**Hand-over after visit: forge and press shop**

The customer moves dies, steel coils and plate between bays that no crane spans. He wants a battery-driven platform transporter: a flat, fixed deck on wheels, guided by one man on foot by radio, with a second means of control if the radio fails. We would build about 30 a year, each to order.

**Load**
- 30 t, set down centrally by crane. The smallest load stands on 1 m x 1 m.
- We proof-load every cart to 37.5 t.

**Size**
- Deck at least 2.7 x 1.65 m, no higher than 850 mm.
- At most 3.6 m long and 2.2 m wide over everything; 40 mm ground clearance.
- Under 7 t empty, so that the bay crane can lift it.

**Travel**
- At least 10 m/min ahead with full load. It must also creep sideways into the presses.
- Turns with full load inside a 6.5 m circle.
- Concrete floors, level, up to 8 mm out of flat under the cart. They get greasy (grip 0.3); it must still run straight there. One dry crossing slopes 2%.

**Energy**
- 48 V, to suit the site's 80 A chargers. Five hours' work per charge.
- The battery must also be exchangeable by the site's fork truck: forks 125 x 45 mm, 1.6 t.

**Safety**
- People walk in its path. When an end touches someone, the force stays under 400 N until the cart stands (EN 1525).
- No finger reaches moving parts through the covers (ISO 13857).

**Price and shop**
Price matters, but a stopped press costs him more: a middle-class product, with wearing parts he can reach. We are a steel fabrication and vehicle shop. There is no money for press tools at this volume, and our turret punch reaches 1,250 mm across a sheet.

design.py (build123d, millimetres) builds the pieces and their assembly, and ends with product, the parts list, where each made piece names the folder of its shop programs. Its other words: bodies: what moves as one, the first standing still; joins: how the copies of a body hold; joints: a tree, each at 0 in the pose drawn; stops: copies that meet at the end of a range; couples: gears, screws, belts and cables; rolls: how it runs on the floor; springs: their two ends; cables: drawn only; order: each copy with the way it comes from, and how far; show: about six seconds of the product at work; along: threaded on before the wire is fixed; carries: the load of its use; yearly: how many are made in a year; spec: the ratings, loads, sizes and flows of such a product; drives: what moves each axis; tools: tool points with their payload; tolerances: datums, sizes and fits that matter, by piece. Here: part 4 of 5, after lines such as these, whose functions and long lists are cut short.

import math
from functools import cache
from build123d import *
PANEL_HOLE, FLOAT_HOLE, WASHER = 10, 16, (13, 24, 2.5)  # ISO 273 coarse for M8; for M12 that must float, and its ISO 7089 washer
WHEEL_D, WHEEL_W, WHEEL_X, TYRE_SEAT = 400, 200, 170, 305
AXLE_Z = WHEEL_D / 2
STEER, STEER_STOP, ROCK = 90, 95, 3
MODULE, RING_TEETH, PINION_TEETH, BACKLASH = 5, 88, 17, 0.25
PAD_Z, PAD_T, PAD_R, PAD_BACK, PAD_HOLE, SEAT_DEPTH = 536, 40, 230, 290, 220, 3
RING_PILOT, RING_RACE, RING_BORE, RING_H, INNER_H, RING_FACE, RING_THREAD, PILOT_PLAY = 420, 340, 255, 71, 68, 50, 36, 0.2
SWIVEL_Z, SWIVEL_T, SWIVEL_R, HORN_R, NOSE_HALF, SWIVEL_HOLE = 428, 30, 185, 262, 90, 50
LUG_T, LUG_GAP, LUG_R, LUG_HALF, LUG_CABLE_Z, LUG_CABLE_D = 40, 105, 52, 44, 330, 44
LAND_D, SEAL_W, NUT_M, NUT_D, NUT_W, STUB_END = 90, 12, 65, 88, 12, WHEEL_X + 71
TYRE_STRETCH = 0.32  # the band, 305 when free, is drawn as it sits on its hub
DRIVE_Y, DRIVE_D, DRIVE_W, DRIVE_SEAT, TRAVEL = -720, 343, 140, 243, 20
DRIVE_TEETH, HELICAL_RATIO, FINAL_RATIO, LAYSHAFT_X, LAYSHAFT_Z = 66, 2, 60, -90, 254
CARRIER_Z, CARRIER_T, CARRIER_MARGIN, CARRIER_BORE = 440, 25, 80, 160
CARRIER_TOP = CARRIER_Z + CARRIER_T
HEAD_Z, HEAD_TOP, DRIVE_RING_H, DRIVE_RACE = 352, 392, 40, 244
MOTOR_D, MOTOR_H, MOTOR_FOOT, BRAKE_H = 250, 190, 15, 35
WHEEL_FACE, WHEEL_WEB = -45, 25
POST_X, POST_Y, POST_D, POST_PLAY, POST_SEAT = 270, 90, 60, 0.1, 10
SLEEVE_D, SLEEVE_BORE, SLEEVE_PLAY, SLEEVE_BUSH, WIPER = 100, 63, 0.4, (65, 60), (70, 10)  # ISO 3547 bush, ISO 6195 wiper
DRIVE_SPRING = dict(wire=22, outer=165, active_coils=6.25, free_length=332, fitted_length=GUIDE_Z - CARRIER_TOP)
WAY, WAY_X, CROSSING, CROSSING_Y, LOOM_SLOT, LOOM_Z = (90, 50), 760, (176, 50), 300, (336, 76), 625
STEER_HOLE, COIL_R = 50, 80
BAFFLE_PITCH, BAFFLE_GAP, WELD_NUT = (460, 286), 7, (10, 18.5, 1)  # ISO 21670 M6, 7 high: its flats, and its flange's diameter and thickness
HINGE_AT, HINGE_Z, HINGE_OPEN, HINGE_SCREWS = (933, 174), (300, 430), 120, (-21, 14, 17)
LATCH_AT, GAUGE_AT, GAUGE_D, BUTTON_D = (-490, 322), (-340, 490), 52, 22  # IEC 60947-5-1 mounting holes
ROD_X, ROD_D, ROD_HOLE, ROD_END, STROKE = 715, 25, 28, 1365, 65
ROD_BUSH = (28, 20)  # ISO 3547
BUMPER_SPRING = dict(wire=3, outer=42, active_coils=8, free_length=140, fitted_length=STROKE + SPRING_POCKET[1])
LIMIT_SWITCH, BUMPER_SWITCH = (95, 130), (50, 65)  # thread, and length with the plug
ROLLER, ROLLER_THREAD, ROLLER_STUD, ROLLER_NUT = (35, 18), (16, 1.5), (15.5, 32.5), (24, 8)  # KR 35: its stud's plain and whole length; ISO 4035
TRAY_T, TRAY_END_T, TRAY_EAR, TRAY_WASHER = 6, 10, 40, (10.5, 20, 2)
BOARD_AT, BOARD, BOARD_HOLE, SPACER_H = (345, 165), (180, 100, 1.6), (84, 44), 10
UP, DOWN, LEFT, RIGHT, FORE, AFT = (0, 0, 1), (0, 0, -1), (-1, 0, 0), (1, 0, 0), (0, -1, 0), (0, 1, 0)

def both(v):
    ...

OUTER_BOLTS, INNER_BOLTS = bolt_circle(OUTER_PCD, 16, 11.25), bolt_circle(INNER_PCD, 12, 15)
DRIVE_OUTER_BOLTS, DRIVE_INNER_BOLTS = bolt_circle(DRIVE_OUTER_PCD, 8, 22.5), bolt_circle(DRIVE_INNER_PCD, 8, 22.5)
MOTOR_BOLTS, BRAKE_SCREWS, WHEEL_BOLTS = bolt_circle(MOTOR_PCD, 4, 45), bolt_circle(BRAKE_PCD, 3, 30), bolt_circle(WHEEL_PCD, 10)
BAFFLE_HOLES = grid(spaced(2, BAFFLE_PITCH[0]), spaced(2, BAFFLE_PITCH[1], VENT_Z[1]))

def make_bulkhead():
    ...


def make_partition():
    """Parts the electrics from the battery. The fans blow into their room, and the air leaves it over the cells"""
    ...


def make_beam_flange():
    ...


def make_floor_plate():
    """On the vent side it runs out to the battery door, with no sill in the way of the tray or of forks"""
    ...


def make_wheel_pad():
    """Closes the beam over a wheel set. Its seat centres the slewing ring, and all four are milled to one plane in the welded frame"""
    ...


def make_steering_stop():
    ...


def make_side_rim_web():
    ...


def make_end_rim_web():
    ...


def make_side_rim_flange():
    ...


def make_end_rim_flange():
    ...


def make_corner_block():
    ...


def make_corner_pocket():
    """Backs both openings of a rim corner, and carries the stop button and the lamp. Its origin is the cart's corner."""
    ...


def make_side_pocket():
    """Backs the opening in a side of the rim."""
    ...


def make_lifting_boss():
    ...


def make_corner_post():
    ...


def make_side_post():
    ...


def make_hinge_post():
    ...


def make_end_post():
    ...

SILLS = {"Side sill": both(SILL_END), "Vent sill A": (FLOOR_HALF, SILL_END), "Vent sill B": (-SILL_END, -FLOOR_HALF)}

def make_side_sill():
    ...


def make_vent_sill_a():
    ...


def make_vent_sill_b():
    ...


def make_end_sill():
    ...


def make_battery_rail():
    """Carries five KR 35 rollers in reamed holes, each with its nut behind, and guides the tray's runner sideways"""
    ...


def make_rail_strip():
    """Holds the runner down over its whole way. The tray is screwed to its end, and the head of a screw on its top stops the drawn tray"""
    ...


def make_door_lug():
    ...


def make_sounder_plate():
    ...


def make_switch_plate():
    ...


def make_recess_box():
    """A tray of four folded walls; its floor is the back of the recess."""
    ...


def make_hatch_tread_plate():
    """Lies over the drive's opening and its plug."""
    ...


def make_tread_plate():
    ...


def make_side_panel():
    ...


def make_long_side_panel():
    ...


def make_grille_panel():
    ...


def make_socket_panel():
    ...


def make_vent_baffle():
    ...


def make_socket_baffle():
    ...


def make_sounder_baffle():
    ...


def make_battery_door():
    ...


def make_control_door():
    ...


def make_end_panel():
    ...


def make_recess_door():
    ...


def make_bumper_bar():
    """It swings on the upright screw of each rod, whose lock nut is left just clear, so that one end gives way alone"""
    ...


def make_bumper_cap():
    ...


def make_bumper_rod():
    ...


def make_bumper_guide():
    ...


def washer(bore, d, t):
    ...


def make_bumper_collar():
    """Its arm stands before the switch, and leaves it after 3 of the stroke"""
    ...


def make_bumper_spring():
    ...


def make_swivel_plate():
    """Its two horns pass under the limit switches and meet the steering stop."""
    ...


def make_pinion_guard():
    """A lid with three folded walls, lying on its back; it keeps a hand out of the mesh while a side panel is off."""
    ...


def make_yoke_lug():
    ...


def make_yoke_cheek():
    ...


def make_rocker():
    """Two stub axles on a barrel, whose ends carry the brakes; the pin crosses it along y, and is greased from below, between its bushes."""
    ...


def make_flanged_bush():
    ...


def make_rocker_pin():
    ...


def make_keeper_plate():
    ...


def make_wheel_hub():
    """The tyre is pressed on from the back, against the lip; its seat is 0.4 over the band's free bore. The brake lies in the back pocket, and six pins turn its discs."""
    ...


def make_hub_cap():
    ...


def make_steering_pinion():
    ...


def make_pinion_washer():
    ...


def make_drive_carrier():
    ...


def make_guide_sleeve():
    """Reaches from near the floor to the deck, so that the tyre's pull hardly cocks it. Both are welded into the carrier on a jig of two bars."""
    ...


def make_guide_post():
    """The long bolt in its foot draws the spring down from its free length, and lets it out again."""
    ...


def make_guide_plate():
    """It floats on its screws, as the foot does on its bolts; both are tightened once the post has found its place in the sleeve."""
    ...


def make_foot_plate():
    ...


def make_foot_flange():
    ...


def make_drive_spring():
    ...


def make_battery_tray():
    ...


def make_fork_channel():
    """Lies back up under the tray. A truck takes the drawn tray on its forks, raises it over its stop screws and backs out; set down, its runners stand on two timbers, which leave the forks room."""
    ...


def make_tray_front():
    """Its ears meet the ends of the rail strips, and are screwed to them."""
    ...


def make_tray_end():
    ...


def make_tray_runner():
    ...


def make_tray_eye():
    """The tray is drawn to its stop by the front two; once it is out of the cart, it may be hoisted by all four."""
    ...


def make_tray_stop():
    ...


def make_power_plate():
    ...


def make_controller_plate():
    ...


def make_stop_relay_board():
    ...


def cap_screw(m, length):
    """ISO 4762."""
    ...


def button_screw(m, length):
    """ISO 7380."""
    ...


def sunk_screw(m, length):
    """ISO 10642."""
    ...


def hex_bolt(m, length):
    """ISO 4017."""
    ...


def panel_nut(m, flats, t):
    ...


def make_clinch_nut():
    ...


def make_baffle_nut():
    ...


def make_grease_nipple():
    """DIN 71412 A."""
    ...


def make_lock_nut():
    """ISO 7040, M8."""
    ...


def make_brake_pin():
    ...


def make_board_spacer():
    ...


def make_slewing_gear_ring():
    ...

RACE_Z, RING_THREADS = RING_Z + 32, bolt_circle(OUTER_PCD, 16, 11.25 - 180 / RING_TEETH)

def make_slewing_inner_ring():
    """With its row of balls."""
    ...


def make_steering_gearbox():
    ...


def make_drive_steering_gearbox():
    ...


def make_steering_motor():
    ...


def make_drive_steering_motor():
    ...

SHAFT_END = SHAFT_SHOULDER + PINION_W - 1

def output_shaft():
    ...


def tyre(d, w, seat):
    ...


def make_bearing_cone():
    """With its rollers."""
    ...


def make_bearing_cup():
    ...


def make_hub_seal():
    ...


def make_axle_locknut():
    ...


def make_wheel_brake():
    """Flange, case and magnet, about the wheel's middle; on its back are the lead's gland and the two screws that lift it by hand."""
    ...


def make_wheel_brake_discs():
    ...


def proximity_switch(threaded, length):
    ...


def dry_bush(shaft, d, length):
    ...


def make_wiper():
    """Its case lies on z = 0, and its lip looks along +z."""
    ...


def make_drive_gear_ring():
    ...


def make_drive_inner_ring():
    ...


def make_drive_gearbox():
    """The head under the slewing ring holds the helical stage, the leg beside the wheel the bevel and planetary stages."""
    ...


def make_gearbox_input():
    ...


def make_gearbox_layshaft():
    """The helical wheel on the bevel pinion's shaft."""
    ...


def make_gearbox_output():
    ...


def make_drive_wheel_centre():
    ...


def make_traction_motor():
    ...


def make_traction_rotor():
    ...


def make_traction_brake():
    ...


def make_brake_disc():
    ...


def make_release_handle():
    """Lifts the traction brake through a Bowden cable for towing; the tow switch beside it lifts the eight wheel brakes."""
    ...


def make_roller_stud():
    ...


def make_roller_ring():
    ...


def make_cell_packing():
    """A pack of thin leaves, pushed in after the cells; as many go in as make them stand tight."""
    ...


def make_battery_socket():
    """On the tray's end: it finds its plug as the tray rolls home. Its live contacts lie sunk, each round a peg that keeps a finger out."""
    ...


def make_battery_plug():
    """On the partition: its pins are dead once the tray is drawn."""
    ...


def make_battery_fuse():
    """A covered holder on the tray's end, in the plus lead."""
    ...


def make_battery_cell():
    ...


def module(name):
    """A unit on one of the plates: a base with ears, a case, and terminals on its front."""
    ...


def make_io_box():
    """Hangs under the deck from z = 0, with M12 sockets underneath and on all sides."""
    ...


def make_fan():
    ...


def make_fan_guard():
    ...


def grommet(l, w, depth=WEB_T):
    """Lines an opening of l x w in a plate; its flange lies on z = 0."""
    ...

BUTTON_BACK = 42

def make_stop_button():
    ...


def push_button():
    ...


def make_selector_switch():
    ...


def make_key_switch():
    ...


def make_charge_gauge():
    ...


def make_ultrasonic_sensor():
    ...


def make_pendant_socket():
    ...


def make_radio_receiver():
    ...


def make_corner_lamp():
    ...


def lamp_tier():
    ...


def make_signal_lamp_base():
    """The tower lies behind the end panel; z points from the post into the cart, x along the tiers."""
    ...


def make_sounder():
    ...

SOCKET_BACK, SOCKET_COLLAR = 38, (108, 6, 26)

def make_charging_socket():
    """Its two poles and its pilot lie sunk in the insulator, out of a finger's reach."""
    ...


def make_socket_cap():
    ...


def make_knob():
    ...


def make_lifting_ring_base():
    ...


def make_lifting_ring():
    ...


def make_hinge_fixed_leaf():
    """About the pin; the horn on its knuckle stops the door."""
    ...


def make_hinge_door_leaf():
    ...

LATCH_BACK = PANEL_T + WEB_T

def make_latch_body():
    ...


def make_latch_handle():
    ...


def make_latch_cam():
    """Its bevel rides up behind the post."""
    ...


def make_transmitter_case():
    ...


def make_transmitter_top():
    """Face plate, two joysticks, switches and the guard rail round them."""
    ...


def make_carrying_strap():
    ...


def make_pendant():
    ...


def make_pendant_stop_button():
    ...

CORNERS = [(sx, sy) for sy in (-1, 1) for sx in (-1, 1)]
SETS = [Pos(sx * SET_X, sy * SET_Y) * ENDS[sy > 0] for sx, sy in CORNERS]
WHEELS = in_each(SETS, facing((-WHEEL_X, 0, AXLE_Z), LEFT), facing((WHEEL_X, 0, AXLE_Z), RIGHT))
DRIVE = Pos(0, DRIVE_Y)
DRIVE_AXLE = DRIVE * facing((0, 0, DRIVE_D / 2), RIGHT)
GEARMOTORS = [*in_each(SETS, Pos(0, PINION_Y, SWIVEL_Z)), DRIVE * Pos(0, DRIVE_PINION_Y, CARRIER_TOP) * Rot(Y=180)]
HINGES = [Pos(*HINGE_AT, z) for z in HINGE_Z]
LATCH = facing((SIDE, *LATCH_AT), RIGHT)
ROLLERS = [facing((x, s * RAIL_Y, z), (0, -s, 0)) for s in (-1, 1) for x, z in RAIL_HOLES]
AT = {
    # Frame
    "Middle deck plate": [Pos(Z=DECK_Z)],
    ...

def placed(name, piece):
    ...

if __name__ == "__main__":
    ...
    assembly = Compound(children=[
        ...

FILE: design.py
        *placed("Bulkhead", make_bulkhead()),  # Bulkhead
        *placed("Beam flange", make_beam_flange()),  # Beam flange
        *placed("Wheel pad", make_wheel_pad()),  # Wheel pad
        *placed("Steering stop", make_steering_stop()),  # Steering stop
        *placed("Side rim web", make_side_rim_web()),  # Side rim web
        *placed("End rim web", make_end_rim_web()),  # End rim web
        *placed("Side rim flange", make_side_rim_flange()),  # Side rim flange
        *placed("End rim flange", make_end_rim_flange()),  # End rim flange
        *placed("Corner block", make_corner_block()),  # Corner block
        *placed("Corner pocket", make_corner_pocket()),  # Corner pocket
        *placed("Side pocket", make_side_pocket()),  # Side pocket
        *placed("Lifting boss", make_lifting_boss()),  # Lifting boss
        *placed("Corner post", make_corner_post()),  # Corner post
        *placed("Side post", make_side_post()),  # Side post
        *placed("Hinge post", make_hinge_post()),  # Hinge post
        *placed("End post", make_end_post()),  # End post
        *placed("Side sill", make_side_sill()),  # Side sill
        *placed("Vent sill A", make_vent_sill_a()),  # Vent sill A
        *placed("Vent sill B", make_vent_sill_b()),  # Vent sill B

        *placed("End sill", make_end_sill()),  # End sill
        *placed("Floor plate", make_floor_plate()),  # Floor plate
        *placed("Partition", make_partition()),  # Partition
        *placed("Battery rail", make_battery_rail()),  # Battery rail
        *placed("Rail strip", make_rail_strip()),  # Rail strip
        *placed("Recess box", make_recess_box()),  # Recess box
        *placed("Door lug", make_door_lug()),  # Door lug
        *placed("Sounder plate", make_sounder_plate()),  # Sounder plate
        *placed("Switch plate", make_switch_plate()),  # Switch plate
        *placed("Bumper guide", make_bumper_guide()),  # Bumper guide
        *placed("Hatch tread plate", make_hatch_tread_plate()),  # Hatch tread plate
        *placed("Tread plate", make_tread_plate()),  # Tread plate
        *placed("Deck screw", sunk_screw(8, 20)),  # Deck screw, thread lock
        *placed("Side panel", make_side_panel()),  # Side panel
        *placed("Socket panel", make_socket_panel()),  # Socket panel
        *placed("Battery door", make_battery_door()),  # Battery door
        *placed("Grille panel", make_grille_panel()),  # Grille panel
        *placed("Long side panel", make_long_side_panel()),  # Long side panel
        *placed("Control door", make_control_door()),  # Control door
        *placed("End panel", make_end_panel()),  # End panel
        *placed("Recess door", make_recess_door()),  # Recess door
        *placed("Vent baffle", make_vent_baffle()),  # Vent baffle
        *placed("Sounder baffle", make_sounder_baffle()),  # Sounder baffle
        *placed("Socket baffle", make_socket_baffle()),  # Socket baffle
        *placed("Baffle nut", make_baffle_nut()),  # Baffle nut
        *placed("Baffle screw", cap_screw(6, 8)),  # Baffle screw, thread lock
        *placed("Panel screw", button_screw(8, 12)),  # Panel screw, thread lock
        *placed("Door knob", make_knob()),  # Door knob
        *placed("Lifting ring base", make_lifting_ring_base()),  # Lifting ring base
        *placed("Lifting ring", make_lifting_ring()),  # Lifting ring
        *placed("Hinge fixed leaf", make_hinge_fixed_leaf()),  # Hinge fixed leaf
        *placed("Hinge door leaf", make_hinge_door_leaf()),  # Hinge door leaf
        *placed("Hinge screw", button_screw(5, 12)),  # Hinge screw, thread lock
        *placed("Clinch nut", make_clinch_nut()),  # Clinch nut
        *placed("Latch body", make_latch_body()),  # Latch body
        *placed("Latch handle", make_latch_handle()),  # Latch handle
        *placed("Latch cam", make_latch_cam()),  # Latch cam
        *placed("Latch screw", button_screw(5, 12)),  # Latch screw, thread lock
        *placed("Bumper bar", make_bumper_bar()),  # Bumper bar
        *placed("Bumper cap", make_bumper_cap()),  # Bumper cap
        *placed("Bumper rod", make_bumper_rod()),  # Bumper rod
        *placed("Bumper screw", button_screw(8, 90)),  # Bumper screw
        *placed("Bumper nut", make_lock_nut()),  # Bumper nut
        *placed("Rod bush", dry_bush(ROD_D, *ROD_BUSH)),  # Rod bush
        *placed("Bumper spring", make_bumper_spring()),  # Bumper spring
        *placed("Bumper collar", make_bumper_collar()),  # Bumper collar
        *placed("Collar bolt", hex_bolt(10, 25)),  # Collar bolt, thread lock
        *placed("Bumper switch", proximity_switch(*BUMPER_SWITCH)),  # Bumper switch
        *placed("Switch nut", panel_nut(18, 24, 4)),  # Switch nut
        *placed("Slewing gear ring", make_slewing_gear_ring()),  # Slewing gear ring
        *placed("Slewing inner ring", make_slewing_inner_ring()),  # Slewing inner ring
        *placed("Ring bolt", cap_screw(16, 70)),  # Ring bolt, thread lock
        *placed("Swivel bolt", hex_bolt(16, 55)),  # Swivel bolt
        *placed("Swivel plate", make_swivel_plate()),  # Swivel plate
        *placed("Yoke lug", make_yoke_lug()),  # Yoke lug
        *placed("Yoke cheek", make_yoke_cheek()),  # Yoke cheek
        *placed("Rocker", make_rocker()),  # Rocker
        *placed("Grease nipple", make_grease_nipple()),  # Grease nipple
        *placed("Flanged bush", make_flanged_bush()),  # Flanged bush
        *placed("Rocker pin", make_rocker_pin()),  # Rocker pin
        *placed("Keeper plate", make_keeper_plate()),  # Keeper plate
        *placed("Keeper bolt", hex_bolt(10, 25)),  # Keeper bolt, thread lock
        *placed("Wheel brake", make_wheel_brake()),  # Wheel brake
        *placed("Wheel brake discs", make_wheel_brake_discs()),  # Wheel brake discs
        *placed("Wheel brake screw", cap_screw(10, 25)),  # Wheel brake screw, thread lock
        *placed("Brake pin", make_brake_pin()),  # Brake pin
        *placed("Wheel hub", make_wheel_hub()),  # Wheel hub
        *placed("Load tyre", tyre(WHEEL_D, WHEEL_W, TYRE_SEAT + TYRE_STRETCH)),  # Load tyre
        *placed("Bearing cone", make_bearing_cone()),  # Bearing cone
        *placed("Bearing cup", make_bearing_cup()),  # Bearing cup
        *placed("Hub seal", make_hub_seal()),  # Hub seal
        *placed("Axle locknut", make_axle_locknut()),  # Axle locknut
        *placed("Hub cap", make_hub_cap()),  # Hub cap
        *placed("Cap screw", cap_screw(8, 20)),  # Cap screw, thread lock
        *placed("Steering limit switch", proximity_switch(*LIMIT_SWITCH)),  # Steering limit switch
        *placed("Steering gearbox", make_steering_gearbox()),  # Steering gearbox
        *placed("Steering motor", make_steering_motor()),  # Steering motor
        *placed("Steering output shaft", output_shaft()),  # Steering output shaft
        *placed("Steering pinion", make_steering_pinion()),  # Steering pinion
        *placed("Pinion washer", make_pinion_washer()),  # Pinion washer
        *placed("Pinion screw", sunk_screw(10, 25)),  # Pinion screw, thread lock
        *placed("Gearmotor bolt", cap_screw(12, 35)),  # Gearmotor bolt, thread lock
        *placed("Pinion guard", make_pinion_guard()),  # Pinion guard
        *placed("Guard screw", cap_screw(6, 14)),  # Guard screw, thread lock
        *placed("Swivel grommet", grommet(SWIVEL_HOLE, SWIVEL_HOLE, SWIVEL_T - SEAT_DEPTH)),  # Swivel grommet
        *placed("Lug grommet", grommet(LUG_CABLE_D, LUG_CABLE_D, LUG_T)),  # Lug grommet
        *placed("Drive carrier", make_drive_carrier()),  # Drive carrier
        *placed("Guide sleeve", make_guide_sleeve()),  # Guide sleeve
        *placed("Sleeve bush", dry_bush(POST_D, *SLEEVE_BUSH)),  # Sleeve bush
        *placed("Post wiper", make_wiper()),  # Post wiper
        *placed("Guide post", make_guide_post()),  # Guide post
        *placed("Guide plate", make_guide_plate()),  # Guide plate
        *placed("Post screw", sunk_screw(12, 35)),  # Post screw, thread lock
        *placed("Guide screw", cap_screw(12, 50)),  # Guide screw, thread lock
        *placed("Drive spring", make_drive_spring()),  # Drive spring
        *placed("Foot plate", make_foot_plate()),  # Foot plate
        *placed("Foot flange", make_foot_flange()),  # Foot flange
        *placed("Foot bolt", hex_bolt(12, 30)),  # Foot bolt, thread lock
        *placed("Guide washer", washer(*WASHER)),  # Guide washer
        *placed("Post bolt", hex_bolt(20, 140)),  # Post bolt, thread lock
        *placed("Drive gear ring", make_drive_gear_ring()),  # Drive gear ring
        *placed("Drive inner ring", make_drive_inner_ring()),  # Drive inner ring
        *placed("Drive ring bolt", cap_screw(12, 45)),  # Drive ring bolt
        *placed("Carrier screw", sunk_screw(12, 45)),  # Carrier screw
        *placed("Drive gearbox", make_drive_gearbox()),  # Drive gearbox
        *placed("Gearbox input", make_gearbox_input()),  # Gearbox input
        *placed("Gearbox layshaft", make_gearbox_layshaft()),  # Gearbox layshaft
        *placed("Gearbox output", make_gearbox_output()),  # Gearbox output
        *placed("Drive wheel centre", make_drive_wheel_centre()),  # Drive wheel centre
        *placed("Drive tyre", tyre(DRIVE_D, DRIVE_W, DRIVE_SEAT)),  # Drive tyre
        *placed("Wheel bolt", cap_screw(12, 45)),  # Wheel bolt, thread lock
        *placed("Traction motor", make_traction_motor()),  # Traction motor
        *placed("Traction rotor", make_traction_rotor()),  # Traction rotor
        *placed("Motor bolt", cap_screw(12, 35)),  # Motor bolt, thread lock
        *placed("Traction brake", make_traction_brake()),  # Traction brake
        *placed("Brake disc", make_brake_disc()),  # Brake disc
        *placed("Brake screw", cap_screw(6, 40)),  # Brake screw
        *placed("Drive steering gearbox", make_drive_steering_gearbox()),  # Drive steering gearbox
        *placed("Drive steering motor", make_drive_steering_motor()),  # Drive steering motor
        *placed("Drive steering shaft", output_shaft()),  # Drive steering shaft
        *placed("Release handle", make_release_handle()),  # Release handle
        *placed("Release screw", cap_screw(6, 14)),  # Release screw, thread lock
        *placed("Roller stud", make_roller_stud()),  # Roller stud
        *placed("Roller ring", make_roller_ring()),  # Roller ring
        *placed("Roller nut", panel_nut(ROLLER_THREAD[0], *ROLLER_NUT)),  # Roller nut, thread lock
        *placed("Battery tray", make_battery_tray()),  # Battery tray
        *placed("Fork channel", make_fork_channel()),  # Fork channel
        *placed("Tray front", make_tray_front()),  # Tray front
        *placed("Tray end", make_tray_end()),  # Tray end
        *placed("Tray runner", make_tray_runner()),  # Tray runner
        *placed("Tray eye", make_tray_eye()),  # Tray eye
        *placed("Tray stop", make_tray_stop()),  # Tray stop
        *placed("Tray stop screw", cap_screw(12, 20)),  # Tray stop screw, thread lock
        *placed("Tray screw", hex_bolt(10, 30)),  # Tray screw, thread lock
        *placed("Tray washer", washer(*TRAY_WASHER)),  # Tray washer
        *placed("Battery cell", make_battery_cell()),  # Battery cell
        *placed("Cell packing", make_cell_packing()),  # Cell packing
        *placed("Battery plug", make_battery_plug()),  # Battery plug
        *placed("Battery socket", make_battery_socket()),  # Battery socket
        *placed("Battery fuse", make_battery_fuse()),  # Battery fuse
        *placed("Fuse screw", cap_screw(8, 16)),  # Fuse screw, thread lock
        *placed("Plug screw", cap_screw(8, 16)),  # Plug screw, thread lock
        *placed("Power plate", make_power_plate()),  # Power plate
        *placed("Controller plate", make_controller_plate()),  # Controller plate
        *placed("Plate screw", cap_screw(8, 20)),  # Plate screw, thread lock
        *placed("Traction inverter", module("Traction inverter")),  # Traction inverter
        *placed("Steering driver", module("Steering driver")),  # Steering driver
        *placed("Vehicle controller", module("Vehicle controller")),  # Vehicle controller
        *placed("Main fuse", module("Main fuse")),  # Main fuse
        *placed("Isolator", module("Isolator")),  # Isolator
        *placed("Main contactor", module("Main contactor")),  # Main contactor
        *placed("Control fuse", module("Control fuse")),  # Control fuse
        *placed("Charge fuse", module("Charge fuse")),  # Charge fuse
        *placed("Charge contactor", module("Charge contactor")),  # Charge contactor
        *placed("Distribution block", module("Distribution block")),  # Distribution block
        *placed("Converter", module("Converter")),  # Converter
        *placed("Tow fuse", module("Tow fuse")),  # Tow fuse
        *placed("Tow switch", module("Tow switch")),  # Tow switch
        *placed("Tow inlet", module("Tow inlet")),  # Tow inlet
        *placed("Module screw", cap_screw(6, 14)),  # Module screw, thread lock
        *placed("Board spacer", make_board_spacer()),  # Board spacer
        *placed("Stop relay board", make_stop_relay_board()),  # Stop relay board
        *placed("Board screw", cap_screw(3, 6)),  # Board screw
        *placed("Fan", make_fan()),  # Fan
        *placed("Fan guard", make_fan_guard()),  # Fan guard
        *placed("Fan screw", cap_screw(4, 50)),  # Fan screw
        *placed("Loom grommet", grommet(*LOOM_SLOT)),  # Loom grommet
        *placed("Crossing grommet", grommet(*CROSSING)),  # Crossing grommet
        *placed("Beam grommet", grommet(*WAY)),  # Beam grommet
        *placed("Steering grommet", grommet(STEER_HOLE, STEER_HOLE)),  # Steering grommet
        *placed("IO box", make_io_box()),  # IO box
        *placed("IO box screw", cap_screw(8, 20)),  # IO box screw, thread lock
        *placed("Stop button", make_stop_button()),  # Stop button
        *placed("Button nut", panel_nut(BUTTON_D, 30, 6)),  # Button nut
        *placed("Corner lamp", make_corner_lamp()),  # Corner lamp
        *placed("Corner lamp screw", cap_screw(5, 12)),  # Corner lamp screw
        *placed("Signal lamp base", make_signal_lamp_base()),  # Signal lamp base
        *placed("Red signal lamp", lamp_tier()),  # Red signal lamp
        *placed("Amber signal lamp", lamp_tier()),  # Amber signal lamp
        *placed("Green signal lamp", lamp_tier()),  # Green signal lamp
        *placed("Signal lamp screw", cap_screw(6, 14)),  # Signal lamp screw
        *placed("Ultrasonic sensor", make_ultrasonic_sensor()),  # Ultrasonic sensor
        *placed("Pendant socket", make_pendant_socket()),  # Pendant socket
        *placed("Sensor nut", panel_nut(30, 36, 6)),  # Sensor nut
        *placed("Radio receiver", make_radio_receiver()),  # Radio receiver
        *placed("Receiver screw", cap_screw(5, 12)),  # Receiver screw
        *placed("Sounder", make_sounder()),  # Sounder
        *placed("Sounder screw", cap_screw(5, 12)),  # Sounder screw
        *placed("Charging socket", make_charging_socket()),  # Charging socket
        *placed("Socket cap", make_socket_cap()),  # Socket cap
        *placed("Socket screw", cap_screw(5, 12)),  # Socket screw, thread lock
        *placed("Charge gauge", make_charge_gauge()),  # Charge gauge
        *placed("Gauge nut", panel_nut(GAUGE_D, 62, 8)),  # Gauge nut
        *placed("Power lamp", push_button()),  # Power lamp
        *placed("Start button", push_button()),  # Start button
        *placed("Off button", push_button()),  # Off button
        *placed("Key switch", make_key_switch()),  # Key switch
        *placed("Selector switch", make_selector_switch()),  # Selector switch
        *placed("Transmitter case", make_transmitter_case()),  # Transmitter case
        *placed("Transmitter top", make_transmitter_top()),  # Transmitter top
        *placed("Carrying strap", make_carrying_strap()),  # Carrying strap
        *placed("Pendant", make_pendant()),  # Pendant
        *placed("Pendant stop button", make_pendant_stop_button()),  # Pendant stop button
    ])


# ==== The product: pieces

LOCKED = ("Panel screw", "Cap screw", "Post bolt", "Post screw", "Guide screw", "Foot bolt", "Keeper bolt", "Collar bolt", "Pinion screw", "IO box screw", "Latch screw", "Guard screw", "Wheel brake screw",
          "Module screw", "Plate screw", "Plug screw", "Tray screw", "Tray stop screw", "Release screw", "Deck screw", "Hinge screw", "Socket screw", "Wheel bolt", "Gearmotor bolt", "Motor bolt",
          "Ring bolt", "Baffle screw", "Roller nut", "Fuse screw")


def listed(name):
    """Screws with a short grip, or on what turns, go in with thread lock."""
    return f"{name}, thread lock" if name in LOCKED else name


def every(*names):
    return [f"{listed(name)}-{k + 1}" for name in names for k in range(len(AT[name]))]


def share(name, k, count):
    """The k-th lot of count copies of a piece."""
    return every(name)[k * count:(k + 1) * count]


def made(material, finish, *names):
    return {name: {"folder": name.lower().replace(" ", "_"), "material": material, "finish": finish} for name in names}


def bought(name, finish, grams, material="steel", **more):
    return {"bought": name, "finish": finish, "material": material, "grams": grams, **more}


def thread(male, d, pitch, z0, z1, points=((0, 0),)):
    return [{"male": male, "d": d, "pitch": pitch, "from": [x, y, z0], "to": [x, y, z1]} for x, y in points]


S235, S355 = "mild steel S235", "structural steel S355"
OLIVE, RED, GREY, BLACK, ZINC = "#4a4c42 paint", "#c61a20 paint", "#b3aba8 paint", "#1c1c1e paint", "zinc steel"
NECK = thread(True, BUTTON_D, 1.5, 0, -18)
RING = "slewing ring, four-point ball, sealed, module 5 x 88 teeth, 450 x 255 x 84"
DRIVE_RING = "slewing ring, four-point ball, sealed, module 5 x 66 teeth, 340 x 130 x 48"
GEARMOTOR = "servo gearmotor 48 V 1.5 kW 3000 rpm, planetary gearbox 192:1, 730 N m at the splined shaft, absolute encoder, holding brake, outlets for two wheel brakes"
SMALL_GEARMOTOR = "servo gearmotor 48 V 0.75 kW 3000 rpm, planetary gearbox 240:1, 460 N m at the splined shaft, absolute encoder, holding brake"
GEARBOX = "drive gearbox 120:1, helical, bevel and planetary, oil bath, taper roller output bearings"
MOTOR = "AC traction motor 48 V 8 kW 2200 rpm 35 N m with encoder and winding temperature sensor"
BRAKE = "spring-applied electromagnetic brake 24 V 50 W 60 N m, closing in 80 ms, with hand release"
WHEEL_BRAKE = "spring-applied multi-disc brake 48 V 40 W, holding 1200 N m, stopping 900 N m, closing in 120 ms, with release screws"
CAM_ROLLER = "stud-type track roller KR 35, sealed"
DRIVE_WHEEL, TAPER = "polyurethane drive wheel 343 x 140", "taper roller bearing 32214, 70 x 125 x 33.25"
TOWER, HOIST = "signal tower lamp 24 V 6 W, red, amber and green", "swivel lifting ring M24, 4 t, sprung to fold flat"
HINGE, TURN_LATCH = "screw-on door hinge 50 x 52 with 120 degree stop", "quarter-turn latch with friction bar handle"
RADIO, WIRED = "radio transmitter with two joysticks and stop button, with its own battery", "pendant station, four buttons and stop button, 24 V"
OUTPUT_THREAD = thread(False, 10, 1.5, SHAFT_END, SHAFT_END - 24)

PIECES = {
    **made(S355, OLIVE, "Middle deck plate", "Deck plate A", "Deck plate B", "Deck ledge", "Deck plug", "Long web", "Cross web", "Short cross web", "Bulkhead", "Beam flange", "Wheel pad", "Steering stop",
           "Side rim web", "End rim web", "Side rim flange", "End rim flange", "Corner block", "Lifting boss"),
    **made(S235, OLIVE, "Corner pocket", "Side pocket", "Corner post", "Side post", "Hinge post", "End post", "Side sill", "Vent sill A", "Vent sill B", "End sill", "Floor plate", "Partition",
           "Battery rail", "Rail strip", "Door lug", "Sounder plate", "Switch plate", "Bumper guide"),
    **made("galvanised steel DX51D", ZINC, "Hatch tread plate", "Tread plate"),
    **made(S235, RED, "Side panel", "Socket panel", "Battery door", "Grille panel", "Long side panel", "End panel", "Recess door"),
    **made(S235, GREY, "Control door"),
    **made(S235, "#26271f paint", "Bumper bar", "Bumper cap"),
    **made("stainless steel 304", "stainless steel", "Bumper rod"),
    **made(S235, ZINC, "Bumper collar", "Keeper plate", "Hub cap", "Pinion washer"),
    **made(S235, BLACK, "Recess box", "Battery tray", "Fork channel", "Tray front", "Tray end", "Tray runner", "Tray eye", "Tray stop", "Pinion guard", "Vent baffle", "Sounder baffle", "Socket baffle"),
    **made(S355, BLACK, "Swivel plate", "Yoke lug", "Yoke cheek", "Drive carrier", "Guide sleeve", "Guide plate", "Foot plate", "Foot flange"),
    **made("hardened shaft steel", "chrome", "Guide post"),
    **made("alloy steel 42CrMo4", "blackened steel", "Rocker", "Rocker pin", "Steering pinion"),
    **made("ductile iron", BLACK, "Wheel hub"),
    **made("phosphor bronze", "bronze", "Flanged bush"),
    **made("spring steel", "blackened steel", "Bumper spring"),
    **made("spring steel", "#d8b020 paint", "Drive spring"),
    **made("aluminium 5052-H32", "aluminium", "Power plate", "Controller plate"),
    **made("FR4", "green", "Stop relay board"),
    **{listed(name): {"bought": size} for name, size in {
        "Deck screw": "ISO10642 M8x20", "Panel screw": "ISO7380 M8x12", "Hinge screw": "ISO7380 M5x12", "Latch screw": "ISO7380 M5x12", "Collar bolt": "ISO4017 M10x25",
        "Ring bolt": "ISO4762 M16x70", "Swivel bolt": "ISO4017 M16x55", "Keeper bolt": "ISO4017 M10x25", "Cap screw": "ISO4762 M8x20", "Pinion screw": "ISO10642 M10x25",
        "Gearmotor bolt": "ISO4762 M12x35", "Guide screw": "ISO4762 M12x50", "Post bolt": "ISO4017 M20x140", "Drive ring bolt": "ISO4762 M12x45", "Carrier screw": "ISO10642 M12x45",
        "Post screw": "ISO10642 M12x35", "Foot bolt": "ISO4017 M12x30", "Guide washer": "ISO7089 M12", "Wheel brake screw": "ISO4762 M10x25", "Brake pin": "ISO2338 12x36",
        "Bumper screw": "ISO7380 M8x90", "Bumper nut": "ISO7040 M8", "Tray screw": "ISO4017 M10x30", "Tray washer": "ISO7089 M10", "Tray stop screw": "ISO4762 M12x20",
        "Wheel bolt": "ISO4762 M12x45", "Motor bolt": "ISO4762 M12x35", "Brake screw": "ISO4762 M6x40", "Plug screw": "ISO4762 M8x16", "Plate screw": "ISO4762 M8x20",
        "Module screw": "ISO4762 M6x14", "Guard screw": "ISO4762 M6x14", "Release screw": "ISO4762 M6x14", "Board screw": "ISO4762 M3x6", "Fan screw": "ISO4762 M4x50",
        "IO box screw": "ISO4762 M8x20", "Corner lamp screw": "ISO4762 M5x12", "Signal lamp screw": "ISO4762 M6x14", "Receiver screw": "ISO4762 M5x12", "Sounder screw": "ISO4762 M5x12",
        "Socket screw": "ISO4762 M5x12", "Baffle screw": "ISO4762 M6x8", "Roller nut": "ISO4035 M16x1.5", "Fuse screw": "ISO4762 M8x16",
    }.items()},
    "Board spacer": bought("hexagon spacer M3 x 10, male and female", "brass", 2, "brass", threads=thread(True, 3, 0.5, 0, -6) + thread(False, 3, 0.5, SPACER_H, SPACER_H - 7)),
    "Clinch nut": {"bought": "CLINCH M5"},
    "Baffle nut": bought("flanged weld nut ISO 21670 M6, unplated", RED, 5, threads=thread(False, 6, 1, BAFFLE_GAP, 0)),
    "Grease nipple": bought("grease nipple DIN 71412 A M6 x 1", ZINC, 3, threads=thread(True, 6, 1, 0, -5.5)),
    "Rod bush": bought("PTFE-lined wrapped bush ISO 3547, 25 x 28 x 20", "bronze", 19, "PTFE on bronze"),
    "Sleeve bush": bought("PTFE-lined wrapped bush ISO 3547, 60 x 65 x 60", "bronze", 225, "PTFE on bronze"),
    "Post wiper": bought("rod wiper in a steel case, 60 x 70 x 7/10, NBR", "black rubber", 20, "rubber NBR"),
    "Switch nut": bought("panel nut M18 x 1", "nickel", 8, "brass", threads=thread(False, 18, 1, 0, 4)),
    "Button nut": bought("panel nut M22 x 1.5", "nickel", 15, "brass", threads=thread(False, BUTTON_D, 1.5, 0, 6)),
    "Sensor nut": bought("panel nut M30 x 1.5", "nickel", 20, "brass", threads=thread(False, 30, 1.5, 0, 6)),
    "Gauge nut": bought("panel nut M52 x 1.5", "black plastic", 12, "PA6", threads=thread(False, GAUGE_D, 1.5, 0, 8)),
    "Door knob": bought("knob screw M8 x 12", "black plastic", 35, threads=thread(True, 8, 1.25, 0, -12)),
    "Lifting ring base": bought(HOIST, "#6b6b66 paint", 1700, threads=thread(True, 24, 3, 0, -48)),
    "Lifting ring": bought(HOIST, "#77776f paint", 650),
    "Hinge fixed leaf": bought(HINGE, BLACK, 70),
    "Hinge door leaf": bought(HINGE, BLACK, 55),
    "Latch body": bought(TURN_LATCH, BLACK, 40, threads=thread(True, BUTTON_D, 1.5, 0, 0.1 - LATCH_BACK)),
    "Latch handle": bought(TURN_LATCH, BLACK, 150, threads=thread(False, 5, 0.8, -LATCH_BACK - 3.8, -4)),
    "Latch cam": bought("latch cam 75 mm", ZINC, 60),
    "Slewing gear ring": bought(RING, "blackened steel", 28500, threads=thread(False, 16, 2, RING_H, RING_H - RING_THREAD, RING_THREADS)),
    "Slewing inner ring": bought(RING, "steel", 21500, threads=thread(False, 16, 2, 0, RING_THREAD, INNER_BOLTS)),
    "Load tyre": bought("press-on polyurethane tyre 400 x 200 - 305 on its steel band, 7.5 t", "#9a6a50 plastic", 21000, "polyurethane"),
    "Wheel brake": bought(WHEEL_BRAKE, ZINC, 14000),
    "Wheel brake discs": bought(WHEEL_BRAKE, "#55493c paint", 4000),
    "Bearing cone": bought(TAPER, "steel", 1100),
    "Bearing cup": bought(TAPER, "steel", 550),
    "Hub seal": bought("radial shaft seal 90 x 125 x 12, NBR", "black rubber", 90, "rubber NBR"),
    "Axle locknut": bought("self-locking bearing locknut M65 x 2", "steel", 250, threads=thread(False, NUT_M, 2, 0, NUT_W)),
    "Steering limit switch": bought("inductive proximity switch M18 24 V, 5 mm, long barrel", "nickel", 110, threads=thread(True, 18, 1, 0, LIMIT_SWITCH[0])),
    "Bumper switch": bought("fail-safe inductive proximity switch M18 24 V, 5 mm, two channels, 5 ms", "nickel", 70, threads=thread(True, 18, 1, 0, BUMPER_SWITCH[0])),
    "Steering gearbox": bought(GEARMOTOR, "#d8351c paint", 16000),
    "Steering motor": bought(GEARMOTOR, BLACK, 9000),
    "Steering output shaft": bought(GEARMOTOR, "steel", 1800, threads=OUTPUT_THREAD),
    "Drive steering gearbox": bought(SMALL_GEARMOTOR, "#d8351c paint", 9500),
    "Drive steering motor": bought(SMALL_GEARMOTOR, BLACK, 6000),
    "Drive steering shaft": bought(SMALL_GEARMOTOR, "steel", 1800, threads=OUTPUT_THREAD),
    "Drive gear ring": bought(DRIVE_RING, "blackened steel", 10500),
    "Drive inner ring": bought(DRIVE_RING, "steel", 11500, threads=thread(False, 12, 1.75, CARRIER_Z - HEAD_TOP, CARRIER_Z - HEAD_TOP - 26, DRIVE_INNER_BOLTS)),
    "Drive gearbox": bought(GEARBOX, "#5a5f66 paint", 50000, "cast iron", threads=thread(False, 12, 1.75, HEAD_TOP, HEAD_TOP - 24, DRIVE_OUTER_BOLTS)),
    "Gearbox input": bought(GEARBOX, "steel", 1100),
    "Gearbox layshaft": bought(GEARBOX, "steel", 2200),
    "Gearbox output": bought(GEARBOX, "steel", 22000, threads=thread(False, 12, 1.75, WHEEL_FACE, WHEEL_FACE - 26, WHEEL_BOLTS)),
    "Drive wheel centre": bought(DRIVE_WHEEL, BLACK, 17000, "cast iron"),
    "Drive tyre": bought(DRIVE_WHEEL, "#9a6a50 plastic", 11000, "polyurethane"),
    "Traction motor": bought(MOTOR, "aluminium", 38000, "aluminium", threads=thread(False, 6, 1, MOTOR_H, MOTOR_H - 16, BRAKE_SCREWS)),
    "Traction rotor": bought(MOTOR, "steel", 18000),
    "Traction brake": bought(BRAKE, ZINC, 5000),
    "Brake disc": bought(BRAKE, "#55493c paint", 300),
    "Release handle": bought("brake release lever with Bowden cable and catch", "#c0281e paint", 450),
    "Roller stud": bought(CAM_ROLLER, "steel", 95, threads=thread(True, *ROLLER_THREAD, -ROLLER_STUD[0], -ROLLER_STUD[1])),
    "Roller ring": bought(CAM_ROLLER, "steel", 80),
    "Battery cell": bought("sealed gel lead-acid traction battery cell 10 PzV, 2 V 700 Ah", "#4f9a35 plastic", 48000, "PP"),
    "Cell packing": bought("battery packing leaves 380 x 380, twelve of 1 mm", "black plastic", 1550, "PP"),
    "Battery socket": bought("self-aligning two-pole battery socket 500 A, touch-proof", "grey plastic", 1500, "PA6"),
    "Battery plug": bought("self-aligning two-pole battery plug 500 A, with charging studs", "grey plastic", 1800, "PA6"),
    "Battery fuse": bought("fuse 500 A, breaking 10 kA at 80 V DC, in its covered holder", "black plastic", 450, "PA6"),
    "Traction inverter": bought("AC motor controller 48 V 450 A with CAN and safe torque off", "black plastic", 4200, "aluminium"),
    "Steering driver": bought("servo driver 48 V 70 A with CAN, safe torque off, safe brake output and a diode-coupled brake release input", "#30343a paint", 900, "aluminium"),
    "Vehicle controller": bought("vehicle controller 24 V 10 W with CAN and two-channel safety inputs and outputs, 20 ms", "aluminium", 1500, "aluminium"),
    "Main fuse": bought("fuse 400 A in its holder", "black plastic", 350, "PA6"),
    "Control fuse": bought("fuse 15 A in its holder", "black plastic", 80, "PA6"),
    "Charge fuse": bought("fuse 125 A in its holder", "black plastic", 200, "PA6"),
    "Charge contactor": bought("sealed DC contactor 150 A, coil 24 V 6 W", "black plastic", 500, "PA6"),
    "Isolator": bought("isolator switch 500 A", "#c0281e plastic", 800, "PA6"),
    "Main contactor": bought("sealed DC contactor 500 A with mirror contact and precharge resistor, coil 24 V 12 W", "black plastic", 1400, "PA6"),
    "Distribution block": bought("two-pole distribution block 500 A with five fused outlets", "#2a5aa8 plastic", 1800, "PA6"),
    "Converter": bought("DC/DC converter, 48 V in, 24 V 300 W out, with two remote inputs, either of which turns it on", "aluminium", 1300, "aluminium"),
    "Tow fuse": bought("fuse 10 A in its holder", "black plastic", 60, "PA6"),
    "Tow switch": bought("enclosed key-operated cam switch 48 V DC 20 A, three positions, with auxiliary contact", "#d8b020 plastic", 450, "PA6"),
    "Tow inlet": bought("shrouded two-pole inlet 48 V with fuse 10 A", "grey plastic", 120, "PA6"),
    "Fan": bought("fan 120 x 120 x 38, 24 V 6 W", "black plastic", 300, "PBT-GF30"),
    "Fan guard": bought("wire finger guard 120", "chrome", 35),
    "Loom grommet": bought("oval edge grommet 336 x 76, EPDM", "black rubber", 55, "rubber EPDM"),
    "Crossing grommet": bought("oval edge grommet 176 x 50, EPDM", "black rubber", 28, "rubber EPDM"),
    "Steering grommet": bought("split grommet 50, EPDM", "black rubber", 10, "rubber EPDM"),
    "Beam grommet": bought("oval edge grommet 90 x 50, EPDM", "black rubber", 15, "rubber EPDM"),
    "Swivel grommet": bought("split sleeve grommet 50 x 27, EPDM", "black rubber", 16, "rubber EPDM"),
    "Lug grommet": bought("split sleeve grommet 44 x 40, EPDM", "black rubber", 20, "rubber EPDM"),
    "IO box": bought("safety I/O box with CAN, 24 V, M12 sockets, 20 ms", "#d8b020 plastic", 700, "PA6"),
    "Stop button": bought("emergency stop button 22 mm, 60 mm head, two channels", "#b8323c plastic", 110, "PA6", threads=NECK),
    "Corner lamp": bought("LED corner lamp 24 V 5 W", "#a9aaa8 plastic", 300, "PC"),
    "Signal lamp base": bought(TOWER, "black plastic", 300, "PC"),
    "Red signal lamp": bought(TOWER, "#d01020 plastic", 120, "PC"),
    "Amber signal lamp": bought(TOWER, "#e89010 plastic", 120, "PC"),
    "Green signal lamp": bought(TOWER, "#10b050 plastic", 120, "PC"),
    "Ultrasonic sensor": bought("ultrasonic obstacle sensor M30 24 V", "#38342e plastic", 180, "brass", threads=thread(True, 30, 1.5, 0, -45)),
    "Pendant socket": bought("panel socket M30, 12 poles", "black plastic", 90, "PA6", threads=thread(True, 30, 1.5, 0, -30)),
    "Radio receiver": bought("radio receiver 24 V 3 W with CAN and aerial", "#3a3a40 plastic", 400, "ABS"),
    "Sounder": bought("travel sounder 24 V 10 W", "#4a3a9a plastic", 500, "ABS"),
    "Charging socket": bought("charging socket 160 A, two shrouded poles and a pilot contact", "#8e939c paint", 800, "aluminium", threads=thread(True, SOCKET_COLLAR[0], 3, *SOCKET_COLLAR[1:])),
    "Socket cap": bought("screw cap for the charging socket", "#8e939c paint", 300, "aluminium", threads=thread(False, SOCKET_COLLAR[0], 3, SOCKET_COLLAR[1] + 6, SOCKET_COLLAR[2])),
    "Charge gauge": bought("charge gauge and hour meter 52 mm", "black plastic", 100, "ABS", threads=thread(True, GAUGE_D, 1.5, 0, -BUTTON_BACK)),
    "Power lamp": bought("pilot lamp 22 mm 24 V 0.5 W", "white plastic", 40, "PC", threads=NECK),
    "Start button": bought("push button 22 mm, green", "#1f8a70 plastic", 50, "PC", threads=NECK),
    "Off button": bought("push button 22 mm, red", "#c03038 plastic", 50, "PC", threads=NECK),
    "Key switch": bought("key switch 22 mm", "black plastic", 90, "PA6", threads=NECK),
    "Selector switch": bought("selector switch 22 mm", "black plastic", 50, "PA6", threads=NECK),
    "Transmitter case": bought(RADIO, "#e03a1e plastic", 1500, "PA6"),
    "Transmitter top": bought(RADIO, "#2c2c30 plastic", 700, "PA6"),
    "Carrying strap": bought("padded carrying strap", "#202022 plastic", 150, "PA6"),
    "Pendant": bought(WIRED, "#dca828 plastic", 800, "ABS"),
    "Pendant stop button": bought(WIRED, "#7a2424 plastic", 30, "ABS"),
}

# ==== Bodies and joints

SET_NAMES = [f"{'AB'[sy > 0]} {'control' if sx > 0 else 'vent'}" for sx, sy in CORNERS]
WHEEL_NAMES = [f"wheel {name} {k}" for name in SET_NAMES for k in (1, 2)]
DOOR_DEVICES = every("Charge gauge", "Power lamp", "Start button", "Off button", "Key switch", "Selector switch")
LAMP_NUTS, SOCKET_NUTS, DOOR_NUTS, RECEIVER_NUTS = [every("Clinch nut")[a:b] for a, b in ((0, 8), (8, 12), (12, 16), (16, 18))]


def lots(k, **counts):
    return [copy for name, count in counts.items() for copy in share(name.replace("_", " "), k, count)]


point = lambda place, *local: [round(v, 3) for v in (place * Pos(*local or (0, 0, 0))).position]
bodies, joints, couples, stops, drives, springs = {"frame": []}, [], [], [], [], []


def joint(name, kind, on, moves, copies, at, axis, **more):
    bodies[moves] = copies
    joints.append({"name": name, "type": kind, "on": on, "moves": moves, "at": at, "axis": axis, **more})


# The controller and the limit switches end the steering at 90 degrees, short of the block. The cart is for level shop floors: a rocker evens out
# the two tyres of its set, and the frame's twist and the tyres take 10 of warp between the sets. Its stops bear the axle's weight when the cart is lifted.
for k, (name, place) in enumerate(zip(SET_NAMES, SETS)):
    swivel, rocker = f"swivel {name}", f"rocker {name}"
    joint(f"steer {name}", "hinge", "frame", swivel, lots(k, Slewing_inner_ring=1, Swivel_plate=1, Swivel_bolt=12, Yoke_lug=2, Yoke_cheek=2, Rocker_pin=1, Keeper_plate=1, Keeper_bolt=2,
                                                          Steering_gearbox=1, Steering_motor=1, Gearmotor_bolt=4, Pinion_guard=1, Guard_screw=2, Swivel_grommet=1, Lug_grommet=1), point(place, 0, 0, RACE_Z), UP, range=both(STEER))
    joint(f"pinion {name}", "hinge", swivel, f"pinion {name}", lots(k, Steering_output_shaft=1, Steering_pinion=1, Pinion_washer=1, Pinion_screw=1), point(GEARMOTORS[k]), UP)
    joint(f"rock {name}", "hinge", swivel, rocker, lots(k, Rocker=1, Grease_nipple=1, Flanged_bush=2, Bearing_cone=4, Axle_locknut=2, Wheel_brake=2, Wheel_brake_screw=12), point(place, 0, 0, AXLE_Z), AFT, range=both(ROCK))
    for w in (2 * k, 2 * k + 1):
        joint(WHEEL_NAMES[w], "hinge", rocker, WHEEL_NAMES[w], lots(w, Wheel_hub=1, Load_tyre=1, Bearing_cup=2, Hub_seal=1, Hub_cap=1, Cap_screw=4, Brake_pin=6, Wheel_brake_discs=1), point(WHEELS[w]), RIGHT)
    cheeks = share("Yoke cheek", k, 2)[::-CORNERS[k][1]]
    stops += [{"joint": f"rock {name}", "at": at, "between": [f"Rocker-{k + 1}", cheek]} for at, cheek in zip((ROCK, -ROCK), cheeks)]
    couples.append({"follows": f"pinion {name}", "drive": f"steer {name}", "ratio": RING_TEETH / PINION_TEETH, "between": lots(k, Steering_pinion=1, Slewing_gear_ring=1), "planet": True})
    drives.append({"joint": f"steer {name}", "by": lots(k, Steering_gearbox=1, Steering_output_shaft=1), "rated": 3500, "peak": 7000, "speed": 15, "brake": True})

joint("suspension", "slide", "frame", "carrier", [*every("Drive carrier", "Guide sleeve", "Sleeve bush", "Post wiper", "Drive spring", "Drive inner ring", "Carrier screw", "Traction motor", "Motor bolt", "Traction brake", "Brake screw",
                                                         "Drive steering gearbox", "Drive steering motor"), *share("Gearmotor bolt", 4, 4)],
      point(DRIVE, 0, 0, CARRIER_TOP), UP, range=both(TRAVEL))
joint("steer drive", "hinge", "carrier", "drive swivel", every("Drive gear ring", "Drive ring bolt", "Drive gearbox"), point(DRIVE, 0, 0, HEAD_TOP), UP, range=both(STEER))
joint("drive pinion", "hinge", "carrier", "drive pinion", ["Drive steering shaft-1", *lots(4, Steering_pinion=1, Pinion_washer=1, Pinion_screw=1)], point(GEARMOTORS[4]), UP)
joint("traction", "hinge", "drive swivel", "drive wheel", every("Gearbox output", "Drive wheel centre", "Drive tyre", "Wheel bolt"), point(DRIVE_AXLE), RIGHT)
joint("layshaft", "hinge", "drive swivel", "layshaft", every("Gearbox layshaft"), point(DRIVE, LAYSHAFT_X, 0, HEAD_Z), UP)
joint("traction rotor", "hinge", "carrier", "traction rotor", every("Traction rotor", "Gearbox input", "Brake disc"), point(DRIVE, 0, 0, CARRIER_TOP), UP)
couples += [{"follows": "drive pinion", "drive": "steer drive", "ratio": -DRIVE_TEETH / PINION_TEETH, "between": ["Steering pinion-5", "Drive gear ring-1"]},
            {"follows": "layshaft", "drive": "traction", "ratio": FINAL_RATIO, "between": ["Gearbox layshaft-1", "Gearbox output-1"], "unit": True},
            {"follows": "traction rotor", "drive": "layshaft", "ratio": -HELICAL_RATIO, "between": ["Gearbox input-1", "Gearbox layshaft-1"], "unit": True}]

drives += [{"joint": "steer drive", "by": ["Drive steering gearbox-1", "Drive steering shaft-1"], "rated": 1700, "peak": 3400, "speed": 15, "brake": True},
           {"joint": "traction", "by": ["Traction motor-1", "Traction rotor-1"], "rated": 3700, "peak": 6000, "speed": 67, "brake": True}]  # the inverter limits it to the 3,200 N m that the tyre's grip passes
stops += [{"joint": "suspension", "at": -TRAVEL, "between": ["Guide sleeve-1", "Foot plate-1"]}, {"joint": "suspension", "at": TRAVEL, "between": ["Guide sleeve-1", "Guide plate-1"]}]
springs += [{"copy": copy, "from": ["carrier", point(place)], "to": ["frame", point(place, 0, 0, DRIVE_SPRING["fitted_length"])]} for copy, place in zip(every("Drive spring"), AT["Drive spring"])]

# A bumper's stroke sets the top speed, 12 m/min: the inverter holds it, and the controller trips on the encoder at 5 % more. From the switch to closed brakes
# takes 0.185 s (switch 5, I/O box 20, controller 20, relays 15, driver 5, wheel brakes 120 ms). Eight wheel brakes (36 kN), the traction brake (42 kN) and the
# rolling drag (7 kN) then slow 36 t and the rotor's 23.6 t at 1.4 m/s2. With 0.2 s of delay the cart stops in 3 + 40 + 14 = 57 of the 65, or in 61 from the trip speed.
# The sides have no bumper, so the cart crabs and turns in place only at 3 m/min, while a button is held. With more than 10 t it turns about the middle of
# axle B, where the drive's lever is longest and it needs 8.1 kN; about its own middle it would need 11 kN and more.
for k, (name, way) in enumerate((("bumper A", AFT), ("bumper B", FORE))):
    joint(name, "slide", "frame", name, lots(k, Bumper_bar=1, Bumper_cap=2, Bumper_rod=2, Bumper_screw=2, Bumper_nut=2, Bumper_collar=2, Collar_bolt=2), point(AT["Bumper bar"][k]), way, range=[0, STROKE])
    stops += [{"joint": name, "at": at, "between": [copy, f"Bumper guide-{2 * k + 1}"]} for at, copy in ((0, f"Bumper collar-{2 * k + 1}"), (STROKE, f"Bumper bar-{k + 1}"))]
    springs += [{"copy": every("Bumper spring")[n], "from": ["frame", point(AT["Bumper spring"][n], 0, 0, BUMPER_SPRING["fitted_length"])], "to": [name, point(AT["Bumper spring"][n])]} for n in (2 * k, 2 * k + 1)]

for k, place in enumerate(ROLLERS):
    joint(f"battery roller {k + 1}", "hinge", "frame", f"battery roller {k + 1}", share("Roller ring", k, 1), point(place), AFT)

joint("control door", "hinge", "frame", "control door", [*every("Control door", "Hinge door leaf", "Latch body", "Gauge nut"), *DOOR_DEVICES, *every("Button nut")[4:], *share("Hinge screw", 0, 4), *DOOR_NUTS],
      point(HINGES[0]), UP, range=[0, HINGE_OPEN], after={"latch": 90})
joint("latch", "hinge", "control door", "latch", every("Latch handle", "Latch cam", "Latch screw"), point(LATCH), RIGHT, holds_by=["Latch body-1", "Latch handle-1"])
stops.append({"joint": "control door", "at": HINGE_OPEN, "between": ["Hinge door leaf-1", "Hinge fixed leaf-1"]})

# ==== Joins: MAG welds, and press fits

def pairs(how, first, second):
    return [[a, b, how] for a, b in zip(first, second)]


def each_to(how, first, second):
    return [[a, b, how] for a in first for b in second]


twice = lambda copies: [copy for copy in copies for _ in range(2)]
END_DECKS = every("Deck plate A", "Deck plate B")
CORNER_SILLS = every("Vent sill A", "Side sill", "Vent sill B", "Side sill")
BAY_PANELS = dict(zip(("Side panel-1", "Grille panel-1", "Socket panel-1", "Long side panel-1"), ("Vent baffle-1", "Sounder baffle-1", "Socket baffle-1", "Vent baffle-2")))  # each with its baffle
joins = [
    *each_to("weld", END_DECKS, every("Middle deck plate")),
    *each_to("weld", every("Deck ledge"), every("Deck plate A")),
    *each_to("weld", every("Long web", "Side rim web"), every("Deck plate A", "Middle deck plate", "Deck plate B")),
    *each_to("weld", every("Cross web", "Bulkhead"), every("Long web")),
    *pairs("weld", every("Cross web", "Short cross web", "Bulkhead"), [END_DECKS[0], "Middle deck plate-1", END_DECKS[1], END_DECKS[1], END_DECKS[0], END_DECKS[0], *2 * ["Middle deck plate-1"]]),
    *pairs("weld", twice(every("Short cross web")[::-1]), every("Long web")),
    *pairs("weld", twice(every("Beam flange")), every("Long web")),
    *each_to("weld", every("Beam flange"), every("Bulkhead")),
    *pairs("weld", twice(every("Wheel pad")), 2 * every("Long web")),
    *pairs("weld", every("Wheel pad"), twice(every("Bulkhead"))),
    *pairs("weld", every("Steering stop"), every("Wheel pad")),
    *pairs("weld", every("End rim web"), END_DECKS),
    *each_to("weld", every("End rim web"), every("Long web")),
    *each_to("weld", every("Side rim web"), every("Cross web", "Bulkhead")),
    *pairs("weld", every("Lifting boss"), twice(every("End rim web"))),
    *pairs("weld", every("Corner pocket"), twice(END_DECKS)),
    *each_to("weld", every("Side pocket"), every("Deck plate B")),
    *pairs("weld", every("Corner block"), twice(END_DECKS)),
    *pairs("weld", every("Side rim flange", "End rim flange"), every("Side rim web", "End rim web")),
    *each_to("weld", every("Side rim flange"), every("End rim flange")),
    *pairs("weld", every("Corner post"), 2 * every("Side rim flange")),
    *pairs("weld", every("Corner post"), CORNER_SILLS),
    *pairs("weld", every("Corner post"), twice(every("End sill"))),
    *pairs("weld", every("Side post", "Hinge post"), twice(every("Side rim flange"))),
    *pairs("weld", every("Side post", "Hinge post"), CORNER_SILLS[::2] + CORNER_SILLS[1::2]),
    *pairs("weld", every("End post"), twice(every("End rim flange"))),
    *pairs("weld", every("End post"), twice(every("End sill"))),
    *each_to("weld", every("Floor plate"), every("Bulkhead", *SILLS, "Battery rail", "Partition")),
    *each_to("weld", every("Partition"), [*every("Bulkhead"), "Beam flange-2"]),
    *pairs("weld", every("Rail strip"), every("Battery rail")),
    *pairs("weld", every("Recess box"), every("End rim flange")),
    *pairs("weld", every("Door lug"), twice([*every("Recess box"), "Side rim flange-1"])),
    ["Sounder plate-1", "Side sill-1", "weld"],
    *pairs("weld", every("Switch plate"), twice(every("End sill"))),
    *pairs("weld", every("Bumper guide"), twice(every("End sill"))),
    *pairs("weld", every("Bumper cap"), twice(every("Bumper bar"))),
    *pairs("weld", every("Yoke lug"), twice(every("Swivel plate"))),
    *pairs("weld", every("Yoke cheek"), twice(every("Swivel plate"))),
    *[join for k in range(4) for join in each_to("weld", share("Yoke cheek", k, 2), share("Yoke lug", k, 2))],
    *each_to("weld", every("Guide sleeve"), every("Drive carrier")),
    *pairs("weld", every("Foot flange"), every("Foot plate")),
    *each_to("weld", every("Tray front", "Tray end", "Tray runner", "Tray stop", "Fork channel"), every("Battery tray")),
    *pairs("weld", every("Tray eye"), twice(every("Tray front", "Tray end"))),
    *[join for k, panel in enumerate(BAY_PANELS) for join in each_to("weld", share("Baffle nut", k, len(BAFFLE_HOLES)), [panel])],  # projection welds
    *pairs("press", every("Flanged bush"), twice(every("Rocker"))),
    *pairs("press", every("Sleeve bush", "Post wiper"), 4 * every("Guide sleeve")),
    *pairs("press", every("Rod bush"), twice(every("Bumper guide"))),
    *[join for w, hub in enumerate(every("Wheel hub")) for join in each_to("press", share("Brake pin", w, 6), [hub])],
    *pairs("press", every("Load tyre"), every("Wheel hub")),
    *pairs("press", every("Hub seal"), every("Wheel hub")),
    *pairs("press", every("Bearing cup"), twice(every("Wheel hub"))),
    *pairs("press", LAMP_NUTS, twice(every("Corner pocket"))),
    *each_to("press", SOCKET_NUTS, ["Socket panel-1"]),
    *each_to("press", DOOR_NUTS, ["Control door-1"]),
    *each_to("press", RECEIVER_NUTS, ["Recess box-1"]),
    ["Loom grommet-1", "Bulkhead-1", "press"],
    *pairs("press", every("Crossing grommet"), 2 * every("Long web")),
    *pairs("press", every("Beam grommet"), [*twice(every("Bulkhead")), *every("Short cross web")[::-1], *twice([f"Cross web-{k}" for k in (3, 1, 4)]), *2 * every("Long web")[1::2]]),
    *pairs("press", every("Swivel grommet"), every("Swivel plate")),
    *pairs("press", every("Lug grommet"), every("Yoke lug")[1::2]),
    *pairs("press", every("Steering grommet"), 2 * every("Long web")[1::2]),
    # Both ends of the rotor are sliding splines
    ["Traction rotor-1", "Gearbox input-1", "press"],
    ["Traction rotor-1", "Brake disc-1", "press"],
    *each_to("rests", every("Battery cell", "Cell packing"), every("Battery tray")),
    *each_to("rests", ["Transmitter case-1", "Grille panel-2", "Recess door-2", *share("Door knob", 2, 2)], ["Hatch tread plate-1"]),
    *each_to("rests", ["Carrying strap-1"], ["Hatch tread plate-1", "Tread plate-1"]),
    ["Pendant-1", "Hatch tread plate-1", "rests"],
]
